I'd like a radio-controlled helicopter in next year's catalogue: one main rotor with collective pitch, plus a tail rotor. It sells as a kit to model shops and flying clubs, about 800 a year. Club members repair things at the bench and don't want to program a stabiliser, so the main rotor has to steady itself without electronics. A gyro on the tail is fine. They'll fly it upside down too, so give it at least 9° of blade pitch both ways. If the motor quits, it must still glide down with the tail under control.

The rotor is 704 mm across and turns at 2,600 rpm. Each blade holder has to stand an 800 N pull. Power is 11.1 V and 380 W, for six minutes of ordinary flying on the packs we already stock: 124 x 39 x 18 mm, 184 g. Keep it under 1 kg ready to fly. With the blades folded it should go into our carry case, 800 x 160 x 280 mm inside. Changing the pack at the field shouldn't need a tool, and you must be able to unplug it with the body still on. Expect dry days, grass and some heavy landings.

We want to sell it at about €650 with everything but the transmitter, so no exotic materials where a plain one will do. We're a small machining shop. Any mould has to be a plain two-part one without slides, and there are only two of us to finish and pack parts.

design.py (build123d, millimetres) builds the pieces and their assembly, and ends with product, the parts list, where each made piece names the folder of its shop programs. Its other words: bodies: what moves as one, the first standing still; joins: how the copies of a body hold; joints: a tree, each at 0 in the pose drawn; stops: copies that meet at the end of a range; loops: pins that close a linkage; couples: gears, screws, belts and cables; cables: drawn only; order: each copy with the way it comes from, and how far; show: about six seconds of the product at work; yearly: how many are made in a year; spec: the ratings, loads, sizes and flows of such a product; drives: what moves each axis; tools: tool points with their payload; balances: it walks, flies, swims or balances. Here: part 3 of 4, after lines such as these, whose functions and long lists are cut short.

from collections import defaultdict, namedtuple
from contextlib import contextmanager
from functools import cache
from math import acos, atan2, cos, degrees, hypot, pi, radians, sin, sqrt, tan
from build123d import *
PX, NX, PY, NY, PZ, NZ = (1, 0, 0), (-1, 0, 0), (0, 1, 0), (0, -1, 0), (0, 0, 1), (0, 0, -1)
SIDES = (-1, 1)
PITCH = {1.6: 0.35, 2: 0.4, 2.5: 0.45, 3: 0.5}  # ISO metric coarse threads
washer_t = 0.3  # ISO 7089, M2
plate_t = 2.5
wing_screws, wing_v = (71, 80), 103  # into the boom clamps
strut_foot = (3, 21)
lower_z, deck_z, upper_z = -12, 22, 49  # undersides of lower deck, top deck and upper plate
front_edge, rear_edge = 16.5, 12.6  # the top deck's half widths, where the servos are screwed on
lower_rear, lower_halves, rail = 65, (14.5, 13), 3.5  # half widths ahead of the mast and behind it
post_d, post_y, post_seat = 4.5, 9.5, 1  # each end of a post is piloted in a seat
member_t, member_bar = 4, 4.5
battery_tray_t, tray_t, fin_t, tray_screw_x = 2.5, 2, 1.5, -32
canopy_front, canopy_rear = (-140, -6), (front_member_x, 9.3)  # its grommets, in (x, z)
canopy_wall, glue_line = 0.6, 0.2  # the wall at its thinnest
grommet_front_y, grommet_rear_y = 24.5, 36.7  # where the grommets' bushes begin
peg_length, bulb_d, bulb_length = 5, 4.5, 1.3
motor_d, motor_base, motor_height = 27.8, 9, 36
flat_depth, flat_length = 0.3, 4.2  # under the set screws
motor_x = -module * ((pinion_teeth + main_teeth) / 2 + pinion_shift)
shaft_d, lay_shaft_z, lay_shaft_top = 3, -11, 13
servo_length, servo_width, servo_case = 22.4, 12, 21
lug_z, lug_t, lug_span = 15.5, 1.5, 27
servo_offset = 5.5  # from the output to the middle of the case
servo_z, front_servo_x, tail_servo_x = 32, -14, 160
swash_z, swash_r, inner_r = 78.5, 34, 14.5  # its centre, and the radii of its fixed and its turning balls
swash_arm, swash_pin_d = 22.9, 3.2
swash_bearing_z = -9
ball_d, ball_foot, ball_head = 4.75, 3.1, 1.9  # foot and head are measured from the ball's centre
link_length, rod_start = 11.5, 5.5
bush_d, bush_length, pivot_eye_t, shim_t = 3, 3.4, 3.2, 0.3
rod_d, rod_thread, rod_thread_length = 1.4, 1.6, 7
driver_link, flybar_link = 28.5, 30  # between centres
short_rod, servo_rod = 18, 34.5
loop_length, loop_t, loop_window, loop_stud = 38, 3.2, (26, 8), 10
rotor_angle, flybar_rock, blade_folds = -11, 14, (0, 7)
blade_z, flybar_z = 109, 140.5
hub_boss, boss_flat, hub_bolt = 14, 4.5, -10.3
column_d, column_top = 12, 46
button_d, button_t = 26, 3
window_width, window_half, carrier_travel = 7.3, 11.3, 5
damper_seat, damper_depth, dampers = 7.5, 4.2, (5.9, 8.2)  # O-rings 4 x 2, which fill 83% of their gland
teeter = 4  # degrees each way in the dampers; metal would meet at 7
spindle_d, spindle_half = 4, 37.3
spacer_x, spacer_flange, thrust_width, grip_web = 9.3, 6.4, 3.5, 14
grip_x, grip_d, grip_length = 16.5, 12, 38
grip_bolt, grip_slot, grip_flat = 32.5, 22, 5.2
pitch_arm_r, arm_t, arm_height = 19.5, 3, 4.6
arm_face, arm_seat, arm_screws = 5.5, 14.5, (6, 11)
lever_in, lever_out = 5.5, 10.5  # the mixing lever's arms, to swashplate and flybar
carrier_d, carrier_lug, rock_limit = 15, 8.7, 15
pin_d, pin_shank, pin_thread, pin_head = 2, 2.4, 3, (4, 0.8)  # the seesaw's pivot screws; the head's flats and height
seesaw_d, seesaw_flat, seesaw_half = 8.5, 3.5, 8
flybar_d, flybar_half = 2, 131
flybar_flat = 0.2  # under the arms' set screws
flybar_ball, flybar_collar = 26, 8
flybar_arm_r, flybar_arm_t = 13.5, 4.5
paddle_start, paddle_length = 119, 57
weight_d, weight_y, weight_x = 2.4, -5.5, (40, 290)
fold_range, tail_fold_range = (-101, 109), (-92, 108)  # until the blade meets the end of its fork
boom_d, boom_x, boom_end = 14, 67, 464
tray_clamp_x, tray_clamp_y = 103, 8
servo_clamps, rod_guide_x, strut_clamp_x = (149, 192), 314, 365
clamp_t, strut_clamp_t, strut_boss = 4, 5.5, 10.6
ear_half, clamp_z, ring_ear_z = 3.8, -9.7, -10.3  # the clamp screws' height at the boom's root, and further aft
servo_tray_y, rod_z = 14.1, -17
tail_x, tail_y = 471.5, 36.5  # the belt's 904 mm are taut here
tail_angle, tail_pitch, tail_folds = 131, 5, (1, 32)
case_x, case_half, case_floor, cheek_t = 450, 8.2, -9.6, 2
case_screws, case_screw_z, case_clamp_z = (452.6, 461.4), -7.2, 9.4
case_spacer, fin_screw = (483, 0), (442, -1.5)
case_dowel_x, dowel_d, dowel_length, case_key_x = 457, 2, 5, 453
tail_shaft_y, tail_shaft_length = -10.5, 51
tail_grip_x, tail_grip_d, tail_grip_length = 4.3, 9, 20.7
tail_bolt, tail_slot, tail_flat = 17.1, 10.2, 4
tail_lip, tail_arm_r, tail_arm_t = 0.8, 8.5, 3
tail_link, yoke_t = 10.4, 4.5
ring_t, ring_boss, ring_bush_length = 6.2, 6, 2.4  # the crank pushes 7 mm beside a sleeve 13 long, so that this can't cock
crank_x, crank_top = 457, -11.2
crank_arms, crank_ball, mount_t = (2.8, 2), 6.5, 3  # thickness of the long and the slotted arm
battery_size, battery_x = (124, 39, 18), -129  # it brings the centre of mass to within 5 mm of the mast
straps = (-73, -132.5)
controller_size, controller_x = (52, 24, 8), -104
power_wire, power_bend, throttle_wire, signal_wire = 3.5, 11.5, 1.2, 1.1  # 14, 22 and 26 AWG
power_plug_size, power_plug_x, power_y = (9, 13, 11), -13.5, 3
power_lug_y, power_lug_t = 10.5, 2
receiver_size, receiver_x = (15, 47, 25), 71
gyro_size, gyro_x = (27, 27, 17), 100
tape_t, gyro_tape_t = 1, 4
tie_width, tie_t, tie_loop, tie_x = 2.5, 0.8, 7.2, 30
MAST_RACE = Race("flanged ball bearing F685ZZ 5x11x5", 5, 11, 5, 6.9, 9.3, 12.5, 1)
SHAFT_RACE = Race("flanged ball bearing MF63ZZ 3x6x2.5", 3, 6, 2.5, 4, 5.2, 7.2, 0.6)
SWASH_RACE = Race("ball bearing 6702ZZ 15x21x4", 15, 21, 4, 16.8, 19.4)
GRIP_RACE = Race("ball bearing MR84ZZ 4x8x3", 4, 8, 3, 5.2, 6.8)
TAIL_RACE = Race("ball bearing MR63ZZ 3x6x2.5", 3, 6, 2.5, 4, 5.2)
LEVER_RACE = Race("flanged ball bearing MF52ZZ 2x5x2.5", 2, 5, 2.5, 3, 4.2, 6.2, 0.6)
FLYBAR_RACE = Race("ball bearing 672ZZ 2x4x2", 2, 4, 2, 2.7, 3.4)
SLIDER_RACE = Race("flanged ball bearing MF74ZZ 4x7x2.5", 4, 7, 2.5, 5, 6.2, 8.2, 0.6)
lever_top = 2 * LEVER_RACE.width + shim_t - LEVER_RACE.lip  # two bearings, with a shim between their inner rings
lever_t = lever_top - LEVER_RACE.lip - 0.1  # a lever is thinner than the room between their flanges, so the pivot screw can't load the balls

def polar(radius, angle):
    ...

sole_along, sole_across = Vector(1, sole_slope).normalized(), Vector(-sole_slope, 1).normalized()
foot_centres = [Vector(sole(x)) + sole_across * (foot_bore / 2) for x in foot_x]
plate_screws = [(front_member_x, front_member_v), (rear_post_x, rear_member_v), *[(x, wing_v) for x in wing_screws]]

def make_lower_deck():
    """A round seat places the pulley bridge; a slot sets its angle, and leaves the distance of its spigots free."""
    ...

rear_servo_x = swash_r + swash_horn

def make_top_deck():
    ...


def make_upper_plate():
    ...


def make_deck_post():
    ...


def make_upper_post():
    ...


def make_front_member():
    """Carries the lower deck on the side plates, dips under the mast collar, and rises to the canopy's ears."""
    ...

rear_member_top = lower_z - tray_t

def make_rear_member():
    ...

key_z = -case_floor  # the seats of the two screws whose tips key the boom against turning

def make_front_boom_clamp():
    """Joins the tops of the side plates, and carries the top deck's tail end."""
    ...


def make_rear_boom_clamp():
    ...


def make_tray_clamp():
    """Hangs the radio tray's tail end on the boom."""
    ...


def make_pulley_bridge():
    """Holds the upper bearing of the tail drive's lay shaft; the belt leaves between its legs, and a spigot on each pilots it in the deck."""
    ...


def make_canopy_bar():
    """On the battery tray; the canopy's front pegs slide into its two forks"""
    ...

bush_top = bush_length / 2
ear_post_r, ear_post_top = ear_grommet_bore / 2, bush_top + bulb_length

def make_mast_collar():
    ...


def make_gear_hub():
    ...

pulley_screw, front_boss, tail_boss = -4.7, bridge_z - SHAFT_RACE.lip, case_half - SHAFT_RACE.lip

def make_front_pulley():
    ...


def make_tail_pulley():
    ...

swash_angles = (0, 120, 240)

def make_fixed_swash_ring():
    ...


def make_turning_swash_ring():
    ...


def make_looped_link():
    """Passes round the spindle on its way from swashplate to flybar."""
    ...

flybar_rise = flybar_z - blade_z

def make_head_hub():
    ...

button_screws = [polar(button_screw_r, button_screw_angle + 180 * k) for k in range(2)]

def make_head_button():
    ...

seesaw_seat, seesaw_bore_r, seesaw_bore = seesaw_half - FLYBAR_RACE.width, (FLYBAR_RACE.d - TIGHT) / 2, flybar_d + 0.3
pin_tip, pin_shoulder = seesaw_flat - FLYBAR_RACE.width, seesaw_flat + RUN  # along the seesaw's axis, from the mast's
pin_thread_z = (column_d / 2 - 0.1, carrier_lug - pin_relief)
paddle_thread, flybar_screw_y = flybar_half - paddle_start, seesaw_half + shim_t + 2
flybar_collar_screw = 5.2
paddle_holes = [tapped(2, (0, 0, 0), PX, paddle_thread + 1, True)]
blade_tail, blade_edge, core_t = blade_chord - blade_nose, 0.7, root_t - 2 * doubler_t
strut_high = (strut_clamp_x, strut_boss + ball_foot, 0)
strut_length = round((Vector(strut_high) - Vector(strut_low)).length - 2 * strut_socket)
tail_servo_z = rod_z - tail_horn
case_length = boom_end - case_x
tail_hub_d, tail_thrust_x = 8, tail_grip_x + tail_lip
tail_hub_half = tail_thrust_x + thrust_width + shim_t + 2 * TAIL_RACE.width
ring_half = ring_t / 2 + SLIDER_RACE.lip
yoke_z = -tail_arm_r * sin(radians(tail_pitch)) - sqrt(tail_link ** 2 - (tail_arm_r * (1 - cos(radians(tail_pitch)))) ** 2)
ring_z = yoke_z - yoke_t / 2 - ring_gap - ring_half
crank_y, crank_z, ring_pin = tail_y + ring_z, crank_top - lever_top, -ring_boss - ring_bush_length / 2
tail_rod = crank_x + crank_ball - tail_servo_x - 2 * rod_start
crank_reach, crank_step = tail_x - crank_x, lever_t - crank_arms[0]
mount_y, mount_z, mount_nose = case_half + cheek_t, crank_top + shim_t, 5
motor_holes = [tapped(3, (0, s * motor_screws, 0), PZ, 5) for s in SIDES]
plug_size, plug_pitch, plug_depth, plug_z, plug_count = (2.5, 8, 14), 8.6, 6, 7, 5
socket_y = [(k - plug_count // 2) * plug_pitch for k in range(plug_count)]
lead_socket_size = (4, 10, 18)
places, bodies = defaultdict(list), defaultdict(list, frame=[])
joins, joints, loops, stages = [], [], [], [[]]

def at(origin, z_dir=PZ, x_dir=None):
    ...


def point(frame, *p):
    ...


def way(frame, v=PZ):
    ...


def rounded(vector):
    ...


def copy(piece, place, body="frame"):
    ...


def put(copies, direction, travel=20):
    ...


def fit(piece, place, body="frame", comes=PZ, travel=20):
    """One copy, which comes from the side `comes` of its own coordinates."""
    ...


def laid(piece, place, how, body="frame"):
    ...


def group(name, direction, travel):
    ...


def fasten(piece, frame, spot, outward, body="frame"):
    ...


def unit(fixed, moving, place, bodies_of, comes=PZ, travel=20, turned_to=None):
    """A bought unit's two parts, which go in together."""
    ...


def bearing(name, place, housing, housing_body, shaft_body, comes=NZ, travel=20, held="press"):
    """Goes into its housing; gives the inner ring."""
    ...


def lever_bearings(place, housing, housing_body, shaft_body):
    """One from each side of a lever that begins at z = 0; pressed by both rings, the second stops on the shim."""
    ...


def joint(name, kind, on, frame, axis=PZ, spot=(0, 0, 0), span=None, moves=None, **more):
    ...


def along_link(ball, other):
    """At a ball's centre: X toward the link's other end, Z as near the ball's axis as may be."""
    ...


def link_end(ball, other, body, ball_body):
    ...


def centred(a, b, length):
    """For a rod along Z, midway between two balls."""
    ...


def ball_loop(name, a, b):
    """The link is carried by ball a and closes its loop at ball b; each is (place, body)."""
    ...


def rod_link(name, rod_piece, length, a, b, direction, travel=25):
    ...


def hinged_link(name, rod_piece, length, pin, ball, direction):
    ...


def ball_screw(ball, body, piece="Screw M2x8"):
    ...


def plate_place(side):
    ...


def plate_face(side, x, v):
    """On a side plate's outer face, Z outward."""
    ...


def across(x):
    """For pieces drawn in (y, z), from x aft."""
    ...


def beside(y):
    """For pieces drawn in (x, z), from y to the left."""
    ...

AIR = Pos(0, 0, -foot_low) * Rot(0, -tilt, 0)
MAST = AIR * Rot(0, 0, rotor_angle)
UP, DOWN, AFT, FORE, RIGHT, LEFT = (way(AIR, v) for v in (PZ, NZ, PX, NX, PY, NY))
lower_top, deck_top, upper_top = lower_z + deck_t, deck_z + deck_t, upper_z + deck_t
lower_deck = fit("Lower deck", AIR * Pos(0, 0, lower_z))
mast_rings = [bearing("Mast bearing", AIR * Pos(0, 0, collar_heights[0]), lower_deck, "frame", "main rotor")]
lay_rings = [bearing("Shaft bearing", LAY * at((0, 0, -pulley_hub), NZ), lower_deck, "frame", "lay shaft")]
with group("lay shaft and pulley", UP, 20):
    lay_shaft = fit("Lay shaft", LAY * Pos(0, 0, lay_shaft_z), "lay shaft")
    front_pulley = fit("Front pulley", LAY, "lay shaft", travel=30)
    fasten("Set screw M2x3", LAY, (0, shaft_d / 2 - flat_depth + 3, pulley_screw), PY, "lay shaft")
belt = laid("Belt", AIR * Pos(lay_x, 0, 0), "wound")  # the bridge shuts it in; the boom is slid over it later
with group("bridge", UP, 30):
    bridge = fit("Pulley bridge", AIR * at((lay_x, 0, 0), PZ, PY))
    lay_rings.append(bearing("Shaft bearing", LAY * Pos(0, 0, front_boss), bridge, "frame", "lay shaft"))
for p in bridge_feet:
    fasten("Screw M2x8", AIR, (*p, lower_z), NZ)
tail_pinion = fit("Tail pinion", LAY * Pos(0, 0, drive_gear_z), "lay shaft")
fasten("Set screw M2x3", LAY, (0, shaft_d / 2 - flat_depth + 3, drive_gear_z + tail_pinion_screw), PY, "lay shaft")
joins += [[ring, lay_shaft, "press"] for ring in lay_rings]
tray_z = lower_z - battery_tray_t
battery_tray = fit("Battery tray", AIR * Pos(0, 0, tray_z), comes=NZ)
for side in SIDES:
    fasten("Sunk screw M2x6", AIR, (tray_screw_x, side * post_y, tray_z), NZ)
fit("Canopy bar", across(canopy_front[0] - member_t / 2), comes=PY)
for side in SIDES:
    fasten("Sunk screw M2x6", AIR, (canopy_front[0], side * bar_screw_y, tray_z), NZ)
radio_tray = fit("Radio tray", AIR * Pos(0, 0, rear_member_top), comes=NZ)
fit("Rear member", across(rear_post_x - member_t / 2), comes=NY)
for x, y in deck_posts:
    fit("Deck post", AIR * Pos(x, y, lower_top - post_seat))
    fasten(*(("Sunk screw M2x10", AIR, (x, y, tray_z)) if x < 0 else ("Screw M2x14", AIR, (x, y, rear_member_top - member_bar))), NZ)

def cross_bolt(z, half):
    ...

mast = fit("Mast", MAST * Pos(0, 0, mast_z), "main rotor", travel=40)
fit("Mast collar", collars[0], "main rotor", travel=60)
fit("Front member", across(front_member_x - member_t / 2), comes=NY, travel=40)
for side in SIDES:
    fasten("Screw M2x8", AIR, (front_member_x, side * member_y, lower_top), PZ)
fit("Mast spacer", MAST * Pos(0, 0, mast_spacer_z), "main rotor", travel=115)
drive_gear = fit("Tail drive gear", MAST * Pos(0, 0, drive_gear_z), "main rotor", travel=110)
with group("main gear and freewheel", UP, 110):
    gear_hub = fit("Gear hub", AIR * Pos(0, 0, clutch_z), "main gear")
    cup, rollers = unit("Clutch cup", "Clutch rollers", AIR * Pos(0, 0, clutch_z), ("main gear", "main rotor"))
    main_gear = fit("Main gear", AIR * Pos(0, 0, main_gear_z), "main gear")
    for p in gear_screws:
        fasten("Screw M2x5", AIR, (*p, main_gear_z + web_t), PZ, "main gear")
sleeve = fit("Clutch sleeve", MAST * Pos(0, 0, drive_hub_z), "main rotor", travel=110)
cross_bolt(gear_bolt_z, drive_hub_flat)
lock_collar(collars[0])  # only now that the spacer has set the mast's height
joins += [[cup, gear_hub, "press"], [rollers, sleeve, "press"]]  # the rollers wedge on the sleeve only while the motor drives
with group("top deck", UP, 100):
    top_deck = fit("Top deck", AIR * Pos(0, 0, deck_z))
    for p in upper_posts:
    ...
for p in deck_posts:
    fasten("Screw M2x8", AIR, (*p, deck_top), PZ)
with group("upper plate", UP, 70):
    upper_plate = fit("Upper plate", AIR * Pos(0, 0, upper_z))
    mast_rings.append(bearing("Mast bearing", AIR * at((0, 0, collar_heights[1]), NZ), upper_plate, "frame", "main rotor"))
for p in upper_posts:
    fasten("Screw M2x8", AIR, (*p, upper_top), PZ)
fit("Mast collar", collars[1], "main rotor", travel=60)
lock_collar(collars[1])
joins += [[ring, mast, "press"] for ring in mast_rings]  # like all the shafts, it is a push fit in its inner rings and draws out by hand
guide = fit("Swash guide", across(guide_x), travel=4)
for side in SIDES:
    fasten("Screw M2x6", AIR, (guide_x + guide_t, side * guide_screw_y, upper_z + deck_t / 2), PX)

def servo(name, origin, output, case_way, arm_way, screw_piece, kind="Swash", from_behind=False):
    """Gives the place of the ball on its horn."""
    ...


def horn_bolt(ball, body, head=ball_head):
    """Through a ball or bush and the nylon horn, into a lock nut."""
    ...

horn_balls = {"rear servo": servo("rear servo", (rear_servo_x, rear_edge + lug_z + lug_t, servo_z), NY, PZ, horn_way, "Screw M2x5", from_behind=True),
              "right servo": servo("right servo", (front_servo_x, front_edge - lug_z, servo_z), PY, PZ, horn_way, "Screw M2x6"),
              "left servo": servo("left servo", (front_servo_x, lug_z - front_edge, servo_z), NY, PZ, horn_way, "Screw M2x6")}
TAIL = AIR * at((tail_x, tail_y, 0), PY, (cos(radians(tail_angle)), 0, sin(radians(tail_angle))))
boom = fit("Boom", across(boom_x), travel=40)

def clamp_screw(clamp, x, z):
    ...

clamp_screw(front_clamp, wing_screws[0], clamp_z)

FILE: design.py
for piece, x, width, z in (("Rear boom clamp", wing_screws[1], member_t, clamp_z), ("Tray clamp", tray_clamp_x, member_t, clamp_z), *[("Servo clamp", x, clamp_t, ring_ear_z) for x in servo_clamps],
                           ("Rod guide", rod_guide_x, clamp_t, ring_ear_z), ("Strut clamp", strut_clamp_x, strut_clamp_t, ring_ear_z)):
    clamp_screw(fit(piece, across(x - width / 2), travel=boom_end + 10 - x), x, z)
fasten("Sunk screw M2x6", AIR, (tray_clamp_x, tray_clamp_y, rear_member_top), NZ)
fasten("Screw M2x3", AIR, (wing_screws[1], 0, key_z), PZ)
with group("tail block and dowels", AFT, 40):
    tail_block = fit("Tail block", across(case_x))
    for side in SIDES:
        joins.append([fit("Dowel 2x5", AIR * at((case_dowel_x, side * (mount_y - dowel_length), case_screw_z), (0, side, 0))), tail_block, "press"])
fasten("Screw M2x3", AIR, (case_key_x, 0, case_floor), NZ)
clamp_screw(tail_block, case_x + case_length / 2, case_clamp_z)
with group("right cheek", RIGHT, 20):
    tail_rings = [bearing("Shaft bearing", AIR * at((tail_x, tail_boss, 0), PY), fit("Right cheek", beside(mount_y)), "frame", "tail rotor")]
    fit("Case spacer", AIR * at((case_spacer[0], case_half + post_seat, case_spacer[1]), NY))
    fasten("Screw M2x6", AIR, (case_spacer[0], mount_y, case_spacer[1]), PY)
fit("Crank mount", AIR * Pos(0, 0, mount_z), comes=PY)
for x in case_screws:
    fasten("Screw M2x8", AIR, (x, mount_y + mount_t, case_screw_z), PY)
with group("tail shaft and pulley", LEFT, 50):
    tail_shaft = fit("Tail shaft", TAIL * Pos(0, 0, tail_shaft_y - tail_y), "tail rotor")
    tail_pulley = fit("Tail pulley", TAIL * Pos(0, 0, -tail_y), "tail rotor", NZ, 25)
    fasten("Set screw M2x3", TAIL, (0, shaft_d / 2 - flat_depth + 3, pulley_screw - tail_y), PY, "tail rotor")
with group("left cheek", LEFT, 20):
    tail_rings.append(bearing("Shaft bearing", AIR * at((tail_x, -tail_boss, 0), NY), fit("Left cheek", beside(-case_half)), "frame", "tail rotor"))
joins += [[ring, tail_shaft, "press"] for ring in tail_rings]
fasten("Screw M2x6", AIR, (case_spacer[0], -mount_y, case_spacer[1]), NY)
fasten("Screw M2x5", AIR, (case_screws[1], -mount_y, case_screw_z), NY)
fit("Fin", beside(-mount_y))
fasten("Screw M2x6", AIR, (case_screws[0], -mount_y - fin_t, case_screw_z), NY)
fasten("Screw M2x4", AIR, (fin_screw[0], -mount_y - fin_t, fin_screw[1]), NY)
joint("tail rotor", "hinge", "frame", TAIL, spot=(0, 0, -tail_y))  # the belt is tensioned last: the boom is drawn aft with 15 N, and its clamps are tightened


# Tail rotor and its pitch control
def pivot_bush(place, body, comes=PZ):
    return fit("Pivot bush", place, body, comes)


def bush_screw(place, body):
    fasten("Screw M2x8", place, (0, 0, bush_top), PZ, body)


RING = AIR * at((tail_x, crank_y + ring_t / 2, 0), NY, PX)
ring_bush = AIR * at((tail_x, crank_y, -ring_boss), NZ)
with group("tail pitch slider", RIGHT, 35):
    slider_ring = fit("Slider ring", RING, "slider ring")
    for z, inward in ((-SLIDER_RACE.lip, PZ), (ring_t + SLIDER_RACE.lip, NZ)):
        bearing("Slider bearing", RING * at((0, 0, z), inward), slider_ring, "slider ring", "tail slider")
    slider = fit("Slider sleeve", TAIL * Pos(0, 0, ring_z - ring_half), "tail slider", NZ)
    for k in range(2):
        fit("Shim 4 mm", TAIL * Pos(0, 0, ring_z + ring_half + k * shim_t), "tail slider")
    yoke = fit("Pitch yoke", TAIL * at((0, 0, yoke_z + yoke_t / 2), NZ, PX), "tail slider", NZ)
joins.append([yoke, slider, "glue"])  # bonded with the inner rings and shims shut in behind it
joint("tail slider", "slide", "tail rotor", TAIL, NZ, (0, 0, ring_z), [-4, 3.6])
joint("slider ring", "hinge", "tail slider", TAIL, spot=(0, 0, ring_z))

tail_grips = [TAIL * Rot(0, 0, 180 * k) * Rot(-tail_pitch, 0, 0) for k in range(2)]
with group("tail hub and grips", RIGHT, 20):
    fit("Tail hub", TAIL * at((0, 0, 0), PX, NZ), "tail rotor")
    for k, grip in enumerate(tail_grips):
        body = f"tail pitch {k + 1}"
        with group(f"tail grip {k + 1}", way(grip, PX), 15):
            housing = fit("Tail grip", grip * at((tail_grip_x, 0, 0), PX, PZ), body)
            fasten("Screw M2x6", grip, (tail_grip_x + tail_arm_t, 0, tail_arm_r), PX, body)
            fasten("Lock nut M2", grip, (tail_grip_x, 0, tail_arm_r), NX, body)
            unit("Tail thrust housing washer", "Tail thrust shaft washer", grip * at((tail_thrust_x, 0, 0), PX), (body, "tail rotor"), travel=25)
            fit("Shim 3 mm", grip * at((tail_thrust_x + thrust_width, 0, 0), PX), "tail rotor", travel=25)
            for n in (2, 1):
                bearing("Tail bearing", grip * at((tail_hub_half - n * TAIL_RACE.width, 0, 0), PX), housing, body, "tail rotor", PZ, 25, "glue")
        fit("Screw M2x4", grip * at((tail_hub_half, 0, 0), PX), "tail rotor", travel=30)
        joint(body, "hinge", "tail rotor", grip, NX, (tail_hub_half - TAIL_RACE.width, 0, 0), [-22 - tail_pitch, 31 - tail_pitch])
fasten("Set screw M3x3", TAIL, (0, shaft_d / 2 - flat_depth + 3, 0), PY, "tail rotor")
for k, grip in enumerate(tail_grips):
    body, link, blade = f"tail pitch {k + 1}", f"tail link {k + 1}", f"tail blade {k + 1}"
    on_yoke = TAIL * Rot(0, 0, 180 * k) * at((tail_grip_x - ball_foot, tail_arm_r, yoke_z), NX)
    on_grip = grip * at((tail_grip_x - ball_foot, tail_arm_r, 0), NX)
    pivot_bush(on_yoke, "tail slider")
    pivot_bush(on_grip, body)
    fit("Tail link", along_link(on_yoke, on_grip), link)
    bush_screw(on_yoke, "tail slider")
    bush_screw(on_grip, body)
    joint(link, "hinge", "tail slider", on_yoke)
    loops.append({"between": [link, body], "at": rounded(on_grip.position), "axis": rounded(way(on_grip))})
    root = grip * at((tail_grip_x + tail_bolt, 0, 0), NZ, PX)
    pair = [copy("Tail blade", root * Rot(0, 0, -tail_folds[k]), blade), bodies[body][0]]
    put(pair[:1], way(root, PX))
    fasten("Tail blade bolt", root, (0, 0, tail_flat), PZ, body)
    fasten("Lock nut M2", root, (0, 0, -tail_flat), NZ, body)
    joint(blade, "hinge", body, root, NZ, span=[end - tail_folds[k] for end in tail_fold_range], holds_by=pair)

CRANK = AIR * Pos(crank_x, crank_y, crank_z)
fit("Shim 2 mm", CRANK * Pos(0, 0, lever_top), comes=NZ)
with group("bellcrank and bearings", DOWN, 20):
    lever_bearings(CRANK, fit("Bellcrank", CRANK, "bellcrank"), "bellcrank", "frame")
fasten("Screw M2x10", CRANK, (0, 0, -LEVER_RACE.lip), NZ)
fit("Slider bush", ring_bush, "slider ring")
fasten("Screw M2x5", ring_bush, (0, 0, ring_bush_length), PZ, "slider ring")
joint("bellcrank", "hinge", "frame", CRANK, spot=(0, 0, lever_t / 2))
loops.append({"type": "slot", "between": ["bellcrank", "slider ring"], "at": rounded(point(AIR, tail_x, crank_y, ring_pin)), "axis": rounded(UP), "along": rounded(AFT)})

fit("Servo tray", beside(servo_tray_y + tray_t), comes=NZ)
for x in servo_clamps:
    fasten("Screw M2x6", AIR, (x, servo_tray_y + tray_t, ring_ear_z), PY)
tail_horn_ball = servo("tail servo", (tail_servo_x, servo_tray_y + lug_z, tail_servo_z), NY, PX, PZ, "Screw M2x4", "Tail")
crank_ball_place = CRANK * at((crank_ball, -crank_y, crank_step - ball_foot), NZ)
fit("Tail rod", centred(tail_horn_ball, crank_ball_place, tail_rod), "tail pushrod", travel=340)
link_end(tail_horn_ball, crank_ball_place, "tail pushrod", "tail servo")
link_end(crank_ball_place, tail_horn_ball, "tail pushrod", "bellcrank")
horn_bolt(tail_horn_ball, "tail servo")
ball_screw(crank_ball_place, "bellcrank")
ball_loop("tail pushrod", (tail_horn_ball, "tail servo"), (crank_ball_place, "bellcrank"))

# Swashplate
SWASH, HEAD = MAST * Pos(0, 0, swash_z), MAST * Pos(0, 0, blade_z)
FLYBAR = MAST * Pos(0, 0, flybar_z) * Rot(-flybar_rock, 0, 0)


def mixer(rock):
    """A blade's pitch and its mixing lever's slope, with its end of the flybar raised by rock."""
    low, high = complex(inner_r, swash_z - blade_z), complex(*polar(flybar_ball, rock)) + 1j * flybar_rise
    least, most = -12, 12
    for _ in range(50):
        pitch = (least + most) / 2
        pivot = complex(*polar(pitch_arm_r, pitch))
        reach = abs(low - pivot)
        slope = degrees(atan2((low - pivot).imag, (low - pivot).real) - acos((reach ** 2 + lever_in ** 2 - driver_link ** 2) / (2 * reach * lever_in))) + 180
        least, most = (pitch, most) if abs(pivot + complex(*polar(lever_out, slope)) - high) > flybar_link else (least, pitch)
    return pitch, slope


pitches, slopes = zip(*[mixer(rock) for rock in (flybar_rock, -flybar_rock)])
halves = [Rot(0, 0, 180 * k) for k in range(2)]
grips = [HEAD * half * Rot(-pitch, 0, 0) for half, pitch in zip(halves, pitches)]
levers = [grip * at((ball_foot, -pitch_arm_r, 0), PX, NY) * Rot(0, 0, pitch - slope) for grip, pitch, slope in zip(grips, pitches, slopes)]
driver_pins = [lever * at((-lever_in, 0, -ball_foot), NZ) for lever in levers]
arm_balls = [FLYBAR * half * at((-flybar_arm_r, 0, 0), NY) for half in halves]

with group("fixed swash ring", UP, 50):
    fixed_ring = fit("Fixed swash ring", AIR * Pos(0, 0, swash_z), "fixed ring")
    swash_inner = bearing("Swash bearing", SWASH * Pos(0, 0, swash_bearing_z), fixed_ring, "fixed ring", "turning ring", PZ, held="glue")
with group("turning swash ring", UP, 50):
    turning_ring = fit("Turning swash ring", SWASH, "turning ring")
    ball_race, swash_ball = unit("Swash ball race", "Swash ball", SWASH, ("turning ring", "swash ball"))
    for k, half in enumerate(halves):
        name, low = f"looped link {k + 1}", SWASH * half * at((-inner_r, 0, 0), NX)
        middle = along_link(low, arm_balls[k]) * Pos((arm_balls[k].position - low.position).length / 2, 0, 0)
        with group(name, way(low), 20):
            fit("Looped link", middle, name)
            for s in SIDES:
                fit("Stud M1.6x10", middle * at((s * (loop_length + 0.5 + loop_stud) / 2, 0, 0), (s, 0, 0)), name)
            link_end(low, arm_balls[k], name, "turning ring")
            link_end(arm_balls[k], low, name, "flybar")
        ball_screw(low, "turning ring")
        ball_loop(name, (low, "turning ring"), (arm_balls[k], "flybar"))
joins += [[swash_inner, turning_ring, "glue"], [ball_race, turning_ring, "glue"]]  # retaining compound: the servos pull as well as push
joint("swash lift", "slide", "main rotor", SWASH, span=[-4.5, 4.5], moves="swash ball")
joint("swash tilt", "ball", "swash ball", SWASH, span=[-13, 13], moves="turning ring")
joint("swash bearing", "hinge", "turning ring", SWASH, spot=(0, 0, swash_bearing_z + SWASH_RACE.width / 2), moves="fixed ring")

for angle, (name, low) in zip(swash_angles, horn_balls.items()):
    high, link = AIR * Rot(0, 0, angle) * at((swash_r, 0, swash_z), PX), name + " link"
    fit("Swash pin", high * Pos(0, 0, swash_arm - swash_r), "fixed ring")
    if angle:
        rod_link(link, "Servo rod", servo_rod, (low, name), (high, "fixed ring"), (way(low) + way(high) * 0.2).normalized())
        horn_bolt(low, name)
    else:  # the rear link is hinged, so that it swings in the plane of the guide's slot; with the guide it keeps the ring from turning
        pivot_bush(low, name)
        hinged_link(link, "Servo rod", servo_rod, (low, name), (high, "fixed ring"), way(low))
        horn_bolt(low, name, bush_top)
    ball_screw(high, "fixed ring", "Screw M2x16")

# Hub, flybar and grips
with group("hub and seesaw", UP, 80):
    fit("Head hub", HEAD, "main rotor")
    carrier = fit("Flybar carrier", MAST * Pos(0, 0, flybar_z), "flybar carrier", travel=30)
    with group("seesaw and bearings", way(FLYBAR, PY), 25):
        seesaw = fit("Seesaw", FLYBAR * at((0, 0, 0), PY, PX), "seesaw")
        flybar_rings = [bearing("Flybar bearing", FLYBAR * half * at((0, seesaw_seat, 0), PY), seesaw, "seesaw", "flybar", PZ) for half in halves]
        pivots = [MAST * Pos(0, 0, flybar_z) * half * at((0, 0, 0), PX, PY) for half in halves]
        pivot_rings = [bearing("Flybar bearing", pivot * Pos(0, 0, pin_tip), seesaw, "seesaw", "flybar carrier", PZ, held="glue") for pivot in pivots]
    joins += [[ring, fit("Seesaw pin", pivot, "flybar carrier"), "press"] for ring, pivot in zip(pivot_rings, pivots)]
cross_bolt(blade_z + hub_bolt, boss_flat)
fit("Head button", HEAD * Pos(0, 0, column_top), "main rotor")
fasten("Sunk screw M2x6", HEAD, (0, 0, column_top + button_t), PZ, "main rotor")
for p in button_screws:  # they trim the head's balance
    fasten("Set screw M2x5", HEAD, (*p, column_top + button_t), PZ, "main rotor")
flybar = fit("Flybar", FLYBAR * at((0, 0, 0), PY, PX), "flybar", travel=150)
joins += [[ring, flybar, "press"] for ring in flybar_rings]
for half, ball in zip(halves, arm_balls):
    fit("Shim 2 mm", FLYBAR * half * at((0, seesaw_half, 0), PY), "flybar", travel=flybar_half)
    fit("Flybar arm", FLYBAR * half, "flybar", PY, flybar_half)
    fasten("Set screw M2x3", FLYBAR * half, (flybar_d / 2 - flybar_flat + 3, flybar_screw_y, 0), PX, "flybar")
    ball_screw(ball, "flybar")
joint("flybar lift", "slide", "main rotor", MAST, spot=(0, 0, flybar_z), span=[-carrier_travel, carrier_travel], moves="flybar carrier")
rock_range = [side * rock_limit - flybar_rock for side in SIDES]
joint("flybar rock", "hinge", "flybar carrier", FLYBAR, NX, span=rock_range, moves="seesaw")
joint("paddle pitch", "hinge", "seesaw", FLYBAR, PY, span=[-20, 20], moves="flybar")  # it is free so far, but the swashplate at full tilt turns it only 15 degrees

spindle = fit("Spindle", HEAD * at((-spindle_half, 0, 0), PX), "spindle", travel=60)
joint("teeter", "hinge", "main rotor", HEAD, PY, span=[-teeter, teeter], moves="spindle", holds_by=["Damper-2", spindle])  # the spindle floats in the O-rings, which spring it back
for k, (half, grip, lever) in enumerate(zip(halves, grips, levers)):
    body, mixing = f"blade pitch {k + 1}", f"mixing lever {k + 1}"
    joint(body, "hinge", "spindle", grip, NX, (grip_x + (grip_web + GRIP_RACE.width) / 2, 0, 0), [-17 - round(pitches[k]), 17 - round(pitches[k])])
    joint(mixing, "hinge", body, lever, spot=(0, 0, lever_t / 2))
    for x in dampers:
        fit("Damper", HEAD * half * at((x, 0, 0), PX), "main rotor", travel=35)
    fit("Damper spacer", HEAD * half * at((spacer_x, 0, 0), PX), "spindle", travel=35)
    low = SWASH * half * at((0, -inner_r, 0), NY)
    hinged_link(f"driver link {k + 1}", "Head rod", short_rod, (driver_pins[k], mixing), (low, "turning ring"), way(low))  # it drags the swashplate round
    ball_screw(low, "turning ring")
    pivot_bush(driver_pins[k], mixing, NZ)
    with group(f"main grip {k + 1}", way(grip, PX), 40):
        barrel = grip * at((grip_x, 0, 0), PX, PZ)
        housing = fit("Main grip", barrel, body)
        joins.append([bearing("Grip bearing", barrel, housing, body, "spindle"), spindle, "press"])
        unit("Thrust housing washer", "Thrust shaft washer", barrel * Pos(0, 0, grip_web), (body, "spindle"), travel=30)
        fit("Shim 4 mm", barrel * Pos(0, 0, grip_web + thrust_width), "spindle", travel=30)
        bearing("Grip bearing", barrel * Pos(0, 0, grip_web + thrust_width + shim_t), housing, body, "spindle", PZ, 30, "glue")
        fit("Pitch arm", grip, body, NY)
        for z in arm_screws:
            fasten("Screw M2x6", barrel, (0, arm_face + arm_t, z), PY, body)
        fit("Shim 2 mm", lever * Pos(0, 0, lever_top), body, NZ)
        with group(mixing + " and bearings", way(lever, NZ), 15):
            lever_bearings(lever, fit("Mixing lever", lever, mixing), mixing, body)
        fasten("Screw M2x10", lever, (0, 0, -LEVER_RACE.lip), NZ, body)
    fit("Washer M2.5", grip * at((spindle_half, 0, 0), PX), "spindle", travel=30)
    fit("Screw M2.5x6", grip * at((spindle_half + 0.5, 0, 0), PX), "spindle", travel=30)
    bush_screw(driver_pins[k], mixing)

    low, high = lever * at((lever_out, 0, -ball_foot), NZ), FLYBAR * half * at((0, -flybar_ball, 0), PY)
    ends = rod_link(f"flybar link {k + 1}", "Head rod", short_rod, (low, mixing), (high, "flybar"), way(high, NZ), flybar_half)
    joins.append([ends[1][1], flybar, "glue"])
    ball_screw(low, mixing)
    stop = high * at((0, 0, -ball_foot), NZ, PX)
    fit("Flybar collar", stop, "flybar", travel=flybar_half)
    fasten("Set screw M2x3", stop, (0, flybar_d / 2 + 3, flybar_collar_screw), PY, "flybar")
    joins.append([fit("Paddle", FLYBAR * half * at((0, -paddle_start, 0), PZ, NY), "flybar", PX), flybar, "glue"])  # screwed on, set level, locked with a drop of glue

# The blades go in after both grips: while the second grip is pressed on, an anvil backs the spindle through the first one's empty fork.
for k, grip in enumerate(grips):
    body, blade = f"blade pitch {k + 1}", f"main blade {k + 1}"
    root = grip * Pos(grip_x + grip_bolt, 0, 0)
    folded = root * Rot(0, 0, -blade_folds[k])
    with group(blade + " and doublers", way(root, PX), 25):  # the blades are paired to 0.05 g, and their centres of mass matched, before they are fitted
        core = fit("Main blade", folded, blade)
        weight = fit("Blade weight", folded * at((weight_x[0], weight_y, 0), PX, PZ), blade, NX)
        filler = laid("Blade filler", folded, "poured", blade)
        cheeks = [fit("Root doubler", folded * at((0, 0, s * core_t / 2), (0, 0, s), PX), blade) for s in SIDES]
        bushes = [fit("Root bush", folded * at((0, 0, 0), (0, 0, s)), blade) for s in SIDES]
    joins += [[glued, core, "glue"] for glued in (weight, filler, *cheeks, *bushes)]
    fasten("Blade bolt", root, (0, 0, grip_flat), PZ, body)
    fasten("Lock nut M3", root, (0, 0, -grip_flat), NZ, body)
    joint(blade, "hinge", body, root, NZ, span=[end - blade_folds[k] for end in fold_range], holds_by=[cheeks[0], f"Main grip-{k + 1}"])


# Electrics
def taped(piece, tape, tray, spot, outward, thickness, height, lamp=None):
    """A unit on double-sided foam tape, on top of a tray or under it; lamp is its lamp's piece and place."""
    pad = fit(tape, AIR * at(spot, outward, PX))
    case = copy(piece, AIR * Pos(spot) * Pos(0, 0, thickness if outward == PZ else -thickness - height))
    put([case, *([copy(lamp[0], AIR * at(lamp[1], NY))] if lamp else [])], way(AIR, outward))
    joins.extend([[pad, tray, "glue"], [case, pad, "glue"]])
    return case


taped("Speed controller", "Controller tape", battery_tray, (controller_x, 0, lower_z), PZ, tape_t, controller_size[2])
receiver = taped("Receiver", "Receiver tape", radio_tray, (receiver_x, 0, rear_member_top), NZ, tape_t, receiver_size[2], ("Green lamp", (receiver_x + 4, -receiver_size[1] / 2, -32)))
taped("Gyro", "Gyro tape", radio_tray, (gyro_x, 0, rear_member_top), NZ, gyro_tape_t, gyro_size[2], ("Blue lamp", (gyro_x + 10, -gyro_size[1] / 2, -31)))
receiver_z, gyro_z = rear_member_top - tape_t - receiver_size[2], rear_member_top - gyro_tape_t - gyro_size[2]
socket_x, socket_z = receiver_x - receiver_size[0] / 2 + plug_depth, receiver_z + plug_z
for y in socket_y:  # servo plugs hold by the spring of their contacts, and pull out by hand
    joins.append([fit("Servo plug", AIR * at((socket_x, y, socket_z), NX, PZ)), receiver, "press"])
inline_x, inline_y, inline_z = 60, 12, receiver_z - lead_socket_size[0] / 2
inline_socket = fit("Lead socket", AIR * at((inline_x, inline_y, inline_z), PX, PZ), comes=NX)
inline_plug_x = inline_x + lead_socket_size[2] - plug_depth
joins += [[inline_socket, receiver, "glue"], [fit("Servo plug", AIR * at((inline_plug_x, inline_y, inline_z), PX, PZ)), inline_socket, "press"]]
POWER = AIR * at((power_plug_x, 0, lower_z), NZ, PX)  # behind the canopy, so that the pack is plugged in last and pulled first
unit("Power plug", "Power socket", POWER, ("frame", "frame"), turned_to=POWER * Pos(0, 0, power_plug_size[2]))  # the battery's lead has the socket, so that no live pin lies bare
for side in SIDES:
    fasten("Screw M2x6", POWER, (0, side * power_lug_y, power_lug_t), PZ)
for deck, x, y, z in ((lower_deck, -23.3, rail - lower_halves[0], lower_z), (lower_deck, 18, rail - lower_halves[1], lower_z), *[(top_deck, tie_x, s * (rear_edge - rail), deck_z) for s in SIDES]):
    joins.append([laid("Cable tie", AIR * Pos(x, y, z) * Rot(0, 0, 180 * (y < 0)), "tied"), deck, "tie"])  # they keep the leads out of the gears

# Side plates, feet and struts
for side in SIDES:
    with group(("left" if side < 0 else "right") + " plate", way(AIR, (0, side, 0)), 40):
        place = AIR * plate_place(side)
        plate = fit("Side plate", place)
        for centre in foot_centres:
            joins.append([laid("Foot", place * at((centre.X, centre.Y, plate_t / 2), sole_along, sole_across), "opened"), plate, "glue"])
    for x, v in plate_screws:
        fit("Washer M2", plate_face(side, x, v))
        fit("Screw M2x6", plate_face(side, x, v) * Pos(0, 0, washer_t))
    low = plate_face(side, *strut_foot) * Pos(0, 0, ball_foot)
    high = AIR * at((strut_high[0], side * strut_high[1], 0), (0, side, 0))
    with group(("left" if side < 0 else "right") + " strut", way(AIR, (0, side, 0)), 20):
        strut = fit("Strut", centred(low, high, strut_length))
        for a, b in ((low, high), (high, low)):
            joins.append([fit("Strut ferrule", centred(a, b, strut_length), comes=NZ), strut, "glue"])
            joins.append([link_end(a, b, "frame", "frame")[0], strut, "glue"])
    ball_screw(low, "frame", "Screw M2x12")
    fasten("Lock nut M2", low, (0, 0, -ball_foot - plate_t), NZ)
    ball_screw(high, "frame")

# Battery and canopy
battery_z = tray_z - tape_t - battery_size[2]
joins.append([fit("Battery pad", AIR * Pos(battery_x + 13, 0, tray_z - tape_t), comes=NZ), battery_tray, "glue"])
battery = fit("Battery", AIR * Pos(battery_x, 0, battery_z), comes=NX, travel=130)
for x in straps:
    strap = laid("Strap", AIR * Pos(x, 0, battery_z), "tied")
    joins += [[strap, battery, "tie"], [strap, battery_tray, "tie"]]

front_grommets, ear_grommets = ([AIR * at((x, side * (y + ball_foot), z), (0, side, 0)) for side in SIDES] for (x, z), y in ((canopy_front, grommet_front_y), (canopy_rear, grommet_rear_y)))
# To change the pack, the canopy's two open ears are lifted off their posts, and it slides forward out of the forks with its pegs. No screw comes out.
with group("canopy", FORE, 200):
    left_half = AIR * at((0, -glue_line / 2, 0), NY, PX)
    shells = [fit("Left canopy", left_half), fit("Right canopy", AIR * at((0, glue_line / 2, 0), PY, PX))]
    seam_tape = laid("Seam tape", left_half, "poured")  # laid in wet, while the halves lie taped together in a cradle
    joins.append([*shells, "glue"])
    for shell, front, ear in zip(shells, front_grommets, ear_grommets):
        joins += [[seam_tape, shell, "glue"], [fit("Grommet", front), shell, "snap"], [fit("Ear grommet", ear), shell, "snap"]]
        pivot_bush(front, "frame", NZ)
        fit("Canopy peg", front * Pos(0, 0, -ball_foot - peg_length), comes=NZ, travel=8)
        fit("Washer M2", front * Pos(0, 0, bush_top))
        fasten("Screw M2x8", front, (0, 0, bush_top + washer_t), PZ)
        fit("Canopy post", ear, comes=NZ)
for ear in ear_grommets:
    fasten("Screw M2x10", ear, (0, 0, ear_post_top), PZ)



def lead(d, finish, *route, shift=(0, 0, 0)):
    """route: points of the airframe, each with the way the lead runs there."""
    return {"d": d, "finish": finish, "through": [["frame", rounded(point(AIR * Pos(shift), *p)), rounded(way(AIR, v))] for p, v in route]}


def ribbon(*route, width_way=PY, d=signal_wire):
    """Minus, plus and signal, side by side."""
    return [lead(d, colour + " rubber", *route, shift=Vector(width_way) * (k * d)) for k, colour in ((-1, "black"), (0, "red"), (1, "dark grey"))]


def radio_lead(socket, *route, d=signal_wire):
    return ribbon(*route, ((socket_x - plug_size[2], socket_y[socket], socket_z), PX), d=d)


battery_rear, controller_ends = battery_x + battery_size[0] / 2, [controller_x + s * controller_size[0] / 2 for s in SIDES]
battery_lead_z, controller_lead_z, socket_end = battery_z + battery_size[2] / 2, lower_z + tape_t + controller_size[2] / 2, lower_z - 2 * power_plug_size[2]
servo_back, motor_lead_z = front_servo_x + servo_width / 2, deck_top + motor_base / 2
tie_y = rear_edge + 1.8
poles = ((-power_y, "red rubber"), (power_y, "black rubber"))
cables = [
    *[lead(power_wire, colour, ((battery_rear, y, battery_lead_z), PX), ((-43, y, -35), (1, 0, -1.4)), ((power_plug_x - power_bend, y, socket_end - power_bend), PX), ((power_plug_x, y, socket_end), PZ)) for y, colour in poles],
    *[lead(power_wire, colour, ((power_plug_x, y, lower_z), PZ), ((power_plug_x - power_bend, y, lower_z + power_bend), NX), ((-55, y, -3), (-1, 0, -0.15)), ((controller_ends[1], y, controller_lead_z), NX)) for y, colour in poles],
    *[lead(power_wire, colour, ((controller_ends[0], y, controller_lead_z), NX), ((controller_ends[0] - power_bend, y, controller_lead_z + power_bend), PZ), ((controller_ends[0], y, controller_lead_z + 2 * power_bend), PX),
           ((motor_x - sqrt(motor_d ** 2 / 4 - y ** 2), y, motor_lead_z), PX)) for y, colour in ((-3.6, "red rubber"), (0, "black rubber"), (3.6, "dark grey rubber"))],
    *radio_lead(0, ((servo_back, -12.5, 28.5), PX), ((8, -tie_y, 27.2), PX), ((tie_x, -tie_y, 24.8), PX), ((45, -16, 11), NZ), ((45, -17, -22), NZ)),
    *radio_lead(1, ((controller_ends[1], -9, -7), PX), ((-58, -16.3, -9), PX), ((-23.3, -16.3, -10), PX), ((4, -16.3, -10), PX), ((18, -14.8, -10), PX), ((29, -15.5, -10), PX), ((38, -16, -19), NZ), ((44, -11, -29), (1, 0.6, -0.8)), d=throttle_wire),
    *radio_lead(2, ((gyro_x - 9, 0, gyro_z), NZ), ((82, 0, socket_z - 11), NX), ((54, 0, socket_z - 11), NX), ((48.5, 0, socket_z - 5.5), PZ)),
    *radio_lead(3, ((servo_back, 12.5, 28.5), PX), ((8, tie_y, 27.2), PX), ((tie_x, tie_y, 24.8), PX), ((42.5, 18, 13), NZ), ((39, 18, -14), NZ), ((44, 11, -29), (1, -0.6, -0.8))),
    *radio_lead(4, ((rear_servo_x, 25, servo_z + servo_offset - servo_length / 2), NZ), ((46, 16, 9), NZ), ((45, 17, -22), NZ)),
    *ribbon(((inline_x, inline_y, inline_z), NX), ((inline_x - 5.5, inline_y + 5.5, inline_z), PY), ((inline_x, inline_y + 11, inline_z), PX), ((80, inline_y + 11, inline_z), PX),
            ((96, inline_y + 9, -34), (1, -0.4, 0.6)), ((102, gyro_size[1] / 2, -30), NY), width_way=PZ),
    lead(1.2, "black rubber", ((receiver_x - receiver_size[0] / 2, -22, -37), NX), ((-50, -22, -37), NX)),  # the receiver's short whip aerial
    lead(4, "black rubber", ((tail_servo_x + servo_offset - servo_length / 2, 24, tail_servo_z), NX), ((124, 19, -34), (-1, -0.2, -0.4)), ((inline_plug_x + plug_size[2], inline_y, inline_z), NX))]

# ---------------------------------------------------------------- the pieces' materials

ALU, BRASS, SHAFTING, STAINLESS, BRIGHT = "aluminium 6061-T6", "brass C360", "alloy steel 42CrMo4", "stainless steel 303", "polished aluminium"
LAMINATE = "phenolic laminate"
CLUTCH, SWIVEL, BALL_LINK = "one-way roller clutch bearing HF0612 6x10x12", "spherical plain bearing GE5C 5x14x6, bore lapped to slide", "ball link 4.75 mm, ball bored for M2, shank M1.6"
OUTRUNNER = "brushless outrunner motor 28 mm, 3500 rpm/V, 11.1 V 380 W"
SWASH_SERVO, TAIL_SERVO = "micro servo 5 V, 0.16 N m, 0.1 s/60 deg, with horn", "micro tail servo 5 V, 0.15 N m, 0.095 s/60 deg, with horn"
RADIO, GYRO, POWER_PLUG = "6-channel radio receiver 5 V, with base-loaded aerial", "heading-hold gyro 5 V", "T plug in a panel mount, and socket, 2 poles, polarised, 60 A"


def thread(d, start, end, male=False):
    return {"male": male, "d": d, "pitch": PITCH[d], "from": list(start), "to": list(end)}


def rod_threads(length):
    return [thread(rod_thread, (0, 0, z), (0, 0, z + rod_thread_length), True) for z in (0, length - rod_thread_length)]


def made(name, material, finish, threads=None):
    return {"folder": name.lower().replace(" ", "_"), "material": material, "finish": finish, **({"threads": threads} if threads else {})}


def bought(name, finish, material, grams, threads=None):
    return {"bought": name, "finish": finish, "material": material, "grams": grams, **({"threads": threads} if threads else {})}


link_thread = [thread(rod_thread, (link_length, 0, 0), (5, 0, 0))]
pieces = {
    "Lower deck": made("Lower deck", ALU, BRIGHT),
    "Top deck": made("Top deck", ALU, BRIGHT),
    "Upper plate": made("Upper plate", ALU, BRIGHT),
    "Deck post": made("Deck post", ALU, BRIGHT),
    "Upper post": made("Upper post", ALU, BRIGHT),
    "Front member": made("Front member", ALU, BRIGHT),
    "Rear member": made("Rear member", ALU, BRIGHT),
    "Front boom clamp": made("Front boom clamp", ALU, BRIGHT),
    "Rear boom clamp": made("Rear boom clamp", ALU, BRIGHT),
    "Tray clamp": made("Tray clamp", ALU, BRIGHT),
    "Pulley bridge": made("Pulley bridge", ALU, BRIGHT),
    "Canopy bar": made("Canopy bar", ALU, BRIGHT),
    "Mast collar": made("Mast collar", ALU, BRIGHT),
    "Gear hub": made("Gear hub", ALU, BRIGHT),
    "Front pulley": made("Front pulley", ALU, BRIGHT),
    "Tail pulley": made("Tail pulley", ALU, BRIGHT),
    "Fixed swash ring": made("Fixed swash ring", ALU, BRIGHT),
    "Turning swash ring": made("Turning swash ring", ALU, BRIGHT),
    "Looped link": made("Looped link", ALU, BRIGHT),
    "Head hub": made("Head hub", ALU, BRIGHT),
    "Head button": made("Head button", ALU, BRIGHT),
    "Pitch arm": made("Pitch arm", ALU, BRIGHT),
    "Mixing lever": made("Mixing lever", ALU, BRIGHT),
    "Seesaw": made("Seesaw", ALU, BRIGHT),
    "Flybar arm": made("Flybar arm", ALU, BRIGHT),
    "Flybar collar": made("Flybar collar", ALU, BRIGHT),
    "Boom": made("Boom", ALU, BRIGHT),
    "Strut": made("Strut", ALU, BRIGHT),
    "Servo clamp": made("Servo clamp", ALU, BRIGHT),
    "Rod guide": made("Rod guide", ALU, BRIGHT),
    "Strut clamp": made("Strut clamp", ALU, BRIGHT),
    "Tail block": made("Tail block", ALU, BRIGHT),
    "Left cheek": made("Left cheek", ALU, BRIGHT),
    "Right cheek": made("Right cheek", ALU, BRIGHT),
    "Case spacer": made("Case spacer", ALU, BRIGHT),
    "Slider ring": made("Slider ring", ALU, BRIGHT),
    "Pitch yoke": made("Pitch yoke", ALU, BRIGHT),
    "Bellcrank": made("Bellcrank", ALU, BRIGHT),
    "Crank mount": made("Crank mount", ALU, BRIGHT),
    "Side plate": made("Side plate", LAMINATE, "#44484a plastic"),
    "Servo tray": made("Servo tray", ALU, "black anodised aluminium"),
    "Battery tray": made("Battery tray", LAMINATE, "#1c1d20 plastic"),
    "Radio tray": made("Radio tray", LAMINATE, "#1c1d20 plastic"),
    "Swash guide": made("Swash guide", LAMINATE, "#1c1d20 plastic"),
    "Fin": made("Fin", LAMINATE, "#1c1d20 plastic"),
    "Root doubler": made("Root doubler", LAMINATE, "#1c1d20 plastic"),
    "Tail pinion": made("Tail pinion", "aluminium 7075-T6", "aluminium"),
    "Main grip": made("Main grip", "aluminium 7075-T6", BRIGHT),
    "Tail grip": made("Tail grip", "aluminium 7075-T6", BRIGHT),
    "Motor pinion": made("Motor pinion", BRASS, "brass"),
    "Pivot bush": made("Pivot bush", BRASS, "brass"),
    "Damper spacer": made("Damper spacer", BRASS, "brass"),
    "Slider sleeve": made("Slider sleeve", BRASS, "brass"),
    "Flybar carrier": made("Flybar carrier", BRASS, "nickel", [thread(pin_thread, (s * carrier_lug, 0, 0), (s * column_d / 2, 0, 0)) for s in SIDES]),
    "Swash pin": made("Swash pin", BRASS, "nickel"),
    "Mast": made("Mast", SHAFTING, "steel"),
    "Lay shaft": made("Lay shaft", SHAFTING, "steel"),
    "Tail shaft": made("Tail shaft", SHAFTING, "steel"),
    "Spindle": made("Spindle", SHAFTING, "steel"),
    "Tail hub": made("Tail hub", STAINLESS, "stainless steel"),
    "Head rod": made("Head rod", "stainless steel 304", "stainless steel", rod_threads(short_rod)),
    "Servo rod": made("Servo rod", "stainless steel 304", "stainless steel", rod_threads(servo_rod)),
    "Tail rod": made("Tail rod", "stainless steel 304", "stainless steel", rod_threads(tail_rod)),
    "Flybar": made("Flybar", "stainless spring steel 301", "stainless steel", [thread(2, (0, 0, s * flybar_half), (0, 0, s * paddle_start), True) for s in SIDES]),
    "Clutch sleeve": made("Clutch sleeve", "bearing steel 100Cr6", "steel"),
    "Main gear": made("Main gear", "acetal (POM)", "black plastic"),
    "Tail drive gear": made("Tail drive gear", "acetal (POM)", "black plastic"),
    "Hinged eye": made("Hinged eye", "acetal (POM)", "black plastic", link_thread),
    "Tail link": made("Tail link", "acetal (POM)", "black plastic"),
    "Paddle": made("Paddle", "PA6-GF30", "#1a1b20 plastic", [thread(2, (0, 0, 0), (paddle_holes[0].depth, 0, 0))]),
    "Tail blade": made("Tail blade", "PA6-GF30", "#1a1b20 plastic"),
    "Main blade": made("Main blade", "spruce", "#cfccb0 paint"),
    "Left canopy": made("Left canopy", "PETG", "#f0283c plastic"),
    "Right canopy": made("Right canopy", "PETG", "#f0283c plastic"),
    "Foot": made("Foot", "rubber", "black rubber"),
    "Mast spacer": made("Mast spacer", ALU, "aluminium"),
    "Canopy peg": made("Canopy peg", ALU, "aluminium"),
    "Canopy post": made("Canopy post", ALU, BRIGHT),
    "Strut ferrule": made("Strut ferrule", ALU, BRIGHT),
    "Slider bush": made("Slider bush", BRASS, "brass"),
    "Root bush": made("Root bush", BRASS, "brass"),
    "Blade weight": made("Blade weight", BRASS, "brass"),
    "Seesaw pin": made("Seesaw pin", STAINLESS, "stainless steel", [thread(pin_thread, *[(0, 0, z) for z in pin_thread_z], True)]),
    "Pinion collar": made("Pinion collar", BRASS, "brass"),
    "Screw M2x3": {"bought": "ISO4762 M2x3"},
    "Screw M2x4": {"bought": "ISO4762 M2x4"},
    "Screw M2x5": {"bought": "ISO4762 M2x5"},
    "Screw M2x6": {"bought": "ISO4762 M2x6"},
    "Screw M2x8": {"bought": "ISO4762 M2x8"},
    "Screw M2x10": {"bought": "ISO4762 M2x10"},
    "Screw M2x12": {"bought": "ISO4762 M2x12"},
    "Screw M2x14": {"bought": "ISO4762 M2x14"},
    "Screw M2x16": {"bought": "ISO4762 M2x16"},
    "Screw M2.5x6": {"bought": "ISO4762 M2.5x6"},
    "Blade bolt": bought("socket head blade bolt M3x16, plain shank 9.5 mm, class 12.9", "blackened steel", "steel", 1.1, [thread(3, (0, 0, -9.5), (0, 0, -16), True)]),
    "Tail blade bolt": bought("socket head blade bolt M2x12, plain shank 7.5 mm, class 12.9", "blackened steel", "steel", 0.4, [thread(2, (0, 0, -7.5), (0, 0, -12), True)]),
    "Sunk screw M2x6": {"bought": "ISO10642 M2x6"},
    "Sunk screw M2x8": {"bought": "ISO10642 M2x8"},
    "Sunk screw M2x10": {"bought": "ISO10642 M2x10"},
    "Button screw M3x8": {"bought": "ISO7380 M3x8"},
    "Set screw M2x3": {"bought": "ISO4026 M2x3"},
    "Set screw M2x5": {"bought": "ISO4026 M2x5"},
    "Set screw M3x3": {"bought": "ISO4026 M3x3"},
    "Set screw M3x4": {"bought": "ISO4026 M3x4"},
    "Lock nut M2": {"bought": "ISO10511 M2"},
    "Lock nut M3": {"bought": "ISO10511 M3"},
    "Washer M2": {"bought": "ISO7089 M2"},
    "Washer M2.5": {"bought": "ISO7089 M2.5"},
    "Shim 2 mm": bought("shim washer 2x3x0.3", "steel", "steel", 0.01),
    "Shim 3 mm": bought("shim washer 3x4x0.3", "steel", "steel", 0.01),
    "Shim 4 mm": bought("shim washer 4x5.2x0.3", "steel", "steel", 0.02),
    "Stud M1.6x10": {"bought": "ROD M1.6x10"},
    "Dowel 2x5": {"bought": "ISO2338 2x5"},
    "Damper": {"bought": "ORING 4x2"},
    "Mast bearing outer": bought(MAST_RACE.name, "steel", "steel", 1.4),
    "Mast bearing inner": bought(MAST_RACE.name, "steel", "steel", 0.6),
    "Shaft bearing outer": bought(SHAFT_RACE.name, "steel", "steel", 0.21),
    "Shaft bearing inner": bought(SHAFT_RACE.name, "steel", "steel", 0.09),
    "Swash bearing outer": bought(SWASH_RACE.name, "steel", "steel", 2.38),
    "Swash bearing inner": bought(SWASH_RACE.name, "steel", "steel", 1.02),
    "Grip bearing outer": bought(GRIP_RACE.name, "steel", "steel", 0.35),
    "Grip bearing inner": bought(GRIP_RACE.name, "steel", "steel", 0.15),
    "Tail bearing outer": bought(TAIL_RACE.name, "steel", "steel", 0.17),
    "Tail bearing inner": bought(TAIL_RACE.name, "steel", "steel", 0.07),
    "Lever bearing outer": bought(LEVER_RACE.name, "steel", "steel", 0.14),
    "Lever bearing inner": bought(LEVER_RACE.name, "steel", "steel", 0.06),
    "Flybar bearing outer": bought(FLYBAR_RACE.name, "steel", "steel", 0.07),
    "Flybar bearing inner": bought(FLYBAR_RACE.name, "steel", "steel", 0.03),
    "Slider bearing outer": bought(SLIDER_RACE.name, "steel", "steel", 0.24),
    "Slider bearing inner": bought(SLIDER_RACE.name, "steel", "steel", 0.1),
    "Clutch cup": bought(CLUTCH, "steel", "steel", 2),
    "Clutch rollers": bought(CLUTCH, "steel", "steel", 1),
    "Swash ball race": bought(SWIVEL, "steel", "steel", 2.3),
    "Swash ball": bought(SWIVEL, "steel", "steel", 2),
    "Link end": bought(BALL_LINK, "black plastic", "PA6", 0.1, link_thread),
    "Link ball": bought(BALL_LINK, "nickel", "brass", 0.35),
    "Motor stator": bought(OUTRUNNER, "aluminium", "aluminium", 34, [thread(3, h.at, (*h.at[:2], h.depth)) for h in motor_holes]),
    "Motor rotor": bought(OUTRUNNER, "black paint", "steel", 24),
    "Swash servo case": bought(SWASH_SERVO, "#202224 plastic", "ABS", 9.2),
    "Swash servo horn": bought(SWASH_SERVO, "white plastic", "PA6", 0.6),
    "Tail servo case": bought(TAIL_SERVO, "#202224 plastic", "ABS", 9.2),
    "Tail servo horn": bought(TAIL_SERVO, "white plastic", "PA6", 0.6),
    "Belt": bought("toothed belt GT2, 3 mm wide, 452 teeth", "black rubber", "rubber", 2.6),
    "Grommet": bought("canopy grommet, 3 mm bore, for a 4.5 mm hole", "black rubber", "rubber", 0.13),
    "Ear grommet": bought("canopy grommet, 4 mm bore, for a 6 mm hole", "black rubber", "rubber", 0.16),
    "Seam tape": bought("glass-fibre tape 8 mm, laid in epoxy resin", "white fabric", "glass fabric and epoxy", 1.1),
    "Blade filler": bought("epoxy resin filler", "#cfccb0 paint", "epoxy", 0.6),
    "Battery": bought("LiPo battery pack 3S 11.1 V 2170 mAh 25C with balancer lead", "#23252b plastic", "LiPo cells", 184),
    "Strap": bought("hook-and-loop strap 10 mm", "black fabric", "fabric", 0.8),
    "Speed controller": bought("brushless speed controller 40 A, 11.1 V, with speed governor, 5 V 4 A switching regulator, and over-current, thermal and low-voltage protection", "#202224 plastic", "circuit board in shrink sleeve", 27),
    "Receiver": bought(RADIO, "#151617 plastic", "ABS", 17),
    "Green lamp": bought(RADIO, "#30f040 plastic", "epoxy", 0.02),
    "Gyro": bought(GYRO, "#25272c plastic", "ABS", 12),
    "Blue lamp": bought(GYRO, "#5060ff plastic", "epoxy", 0.02),
    "Controller tape": bought("double-sided foam tape 40x20x1", "white foam", "foam", 0.1),
    "Receiver tape": bought("double-sided foam tape 12x40x1", "white foam", "foam", 0.1),
    "Gyro tape": bought("double-sided foam pad 29x27x4", "#c8cbbf foam", "foam", 0.4),
    "Servo plug": bought("servo plug, 3 poles, 2.54 mm, keyed, 3 A", "black plastic", "PA6", 0.4),
    "Lead socket": bought("servo lead socket, 3 poles, 2.54 mm, keyed, 3 A", "black plastic", "PA6", 0.6),
    "Power socket": bought(POWER_PLUG, "#8c1a1c plastic", "PA6", 2),
    "Power plug": bought(POWER_PLUG, "#8c1a1c plastic", "PA6", 2),
    "Thrust housing washer": bought("thrust ball bearing F4-8M 4x8x3.5", "steel", "steel", 0.4),
    "Thrust shaft washer": bought("thrust ball bearing F4-8M 4x8x3.5", "steel", "steel", 0.2),
    "Tail thrust housing washer": bought("thrust ball bearing F3-6M 3x6x3.5", "steel", "steel", 0.2),
    "Tail thrust shaft washer": bought("thrust ball bearing F3-6M 3x6x3.5", "steel", "steel", 0.1),
    "Cable tie": {**bought("cable tie 2.5 mm", "black plastic", "PA6", 0.1), "flexible": True},
    "Battery pad": bought("self-adhesive foam pad 90x32x1", "black foam", "foam", 0.3)}


def copies_of(piece, shape):
    return [place * shape for place in places[piece]]


def flight(turned_to, seconds, collective=0, elevator=0, aileron=0, rudder=0, rock=0):
    """The transmitter's mixing for a 120 degree swashplate, in degrees of servo."""
    rear, left, right = collective + elevator, collective - elevator / 2 + aileron, collective - elevator / 2 - aileron
    return {"move": {"main rotor": turned_to, "rear servo": -rear, "left servo": -left, "right servo": right, "tail servo": rudder, "flybar rock": rock - flybar_rock}, "seconds": seconds, "steady": True}


if __name__ == "__main__":
    assembly = Compound(children=[
        *copies_of("Lower deck", make_lower_deck()),  # Lower deck
        *copies_of("Top deck", make_top_deck()),  # Top deck
        *copies_of("Upper plate", make_upper_plate()),  # Upper plate
        *copies_of("Deck post", make_deck_post()),  # Deck post
        *copies_of("Upper post", make_upper_post()),  # Upper post
        *copies_of("Front member", make_front_member()),  # Front member
        *copies_of("Rear member", make_rear_member()),  # Rear member
        *copies_of("Front boom clamp", make_front_boom_clamp()),  # Front boom clamp
        *copies_of("Rear boom clamp", make_rear_boom_clamp()),  # Rear boom clamp
        *copies_of("Tray clamp", make_tray_clamp()),  # Tray clamp
        *copies_of("Pulley bridge", make_pulley_bridge()),  # Pulley bridge
        *copies_of("Canopy bar", make_canopy_bar()),  # Canopy bar
        *copies_of("Mast collar", make_mast_collar()),  # Mast collar
        *copies_of("Gear hub", make_gear_hub()),  # Gear hub
        *copies_of("Front pulley", make_front_pulley()),  # Front pulley
        *copies_of("Tail pulley", make_tail_pulley()),  # Tail pulley
        *copies_of("Fixed swash ring", make_fixed_swash_ring()),  # Fixed swash ring
        *copies_of("Turning swash ring", make_turning_swash_ring()),  # Turning swash ring
        *copies_of("Looped link", make_looped_link()),  # Looped link
        *copies_of("Head hub", make_head_hub()),  # Head hub
        *copies_of("Head button", make_head_button()),  # Head button
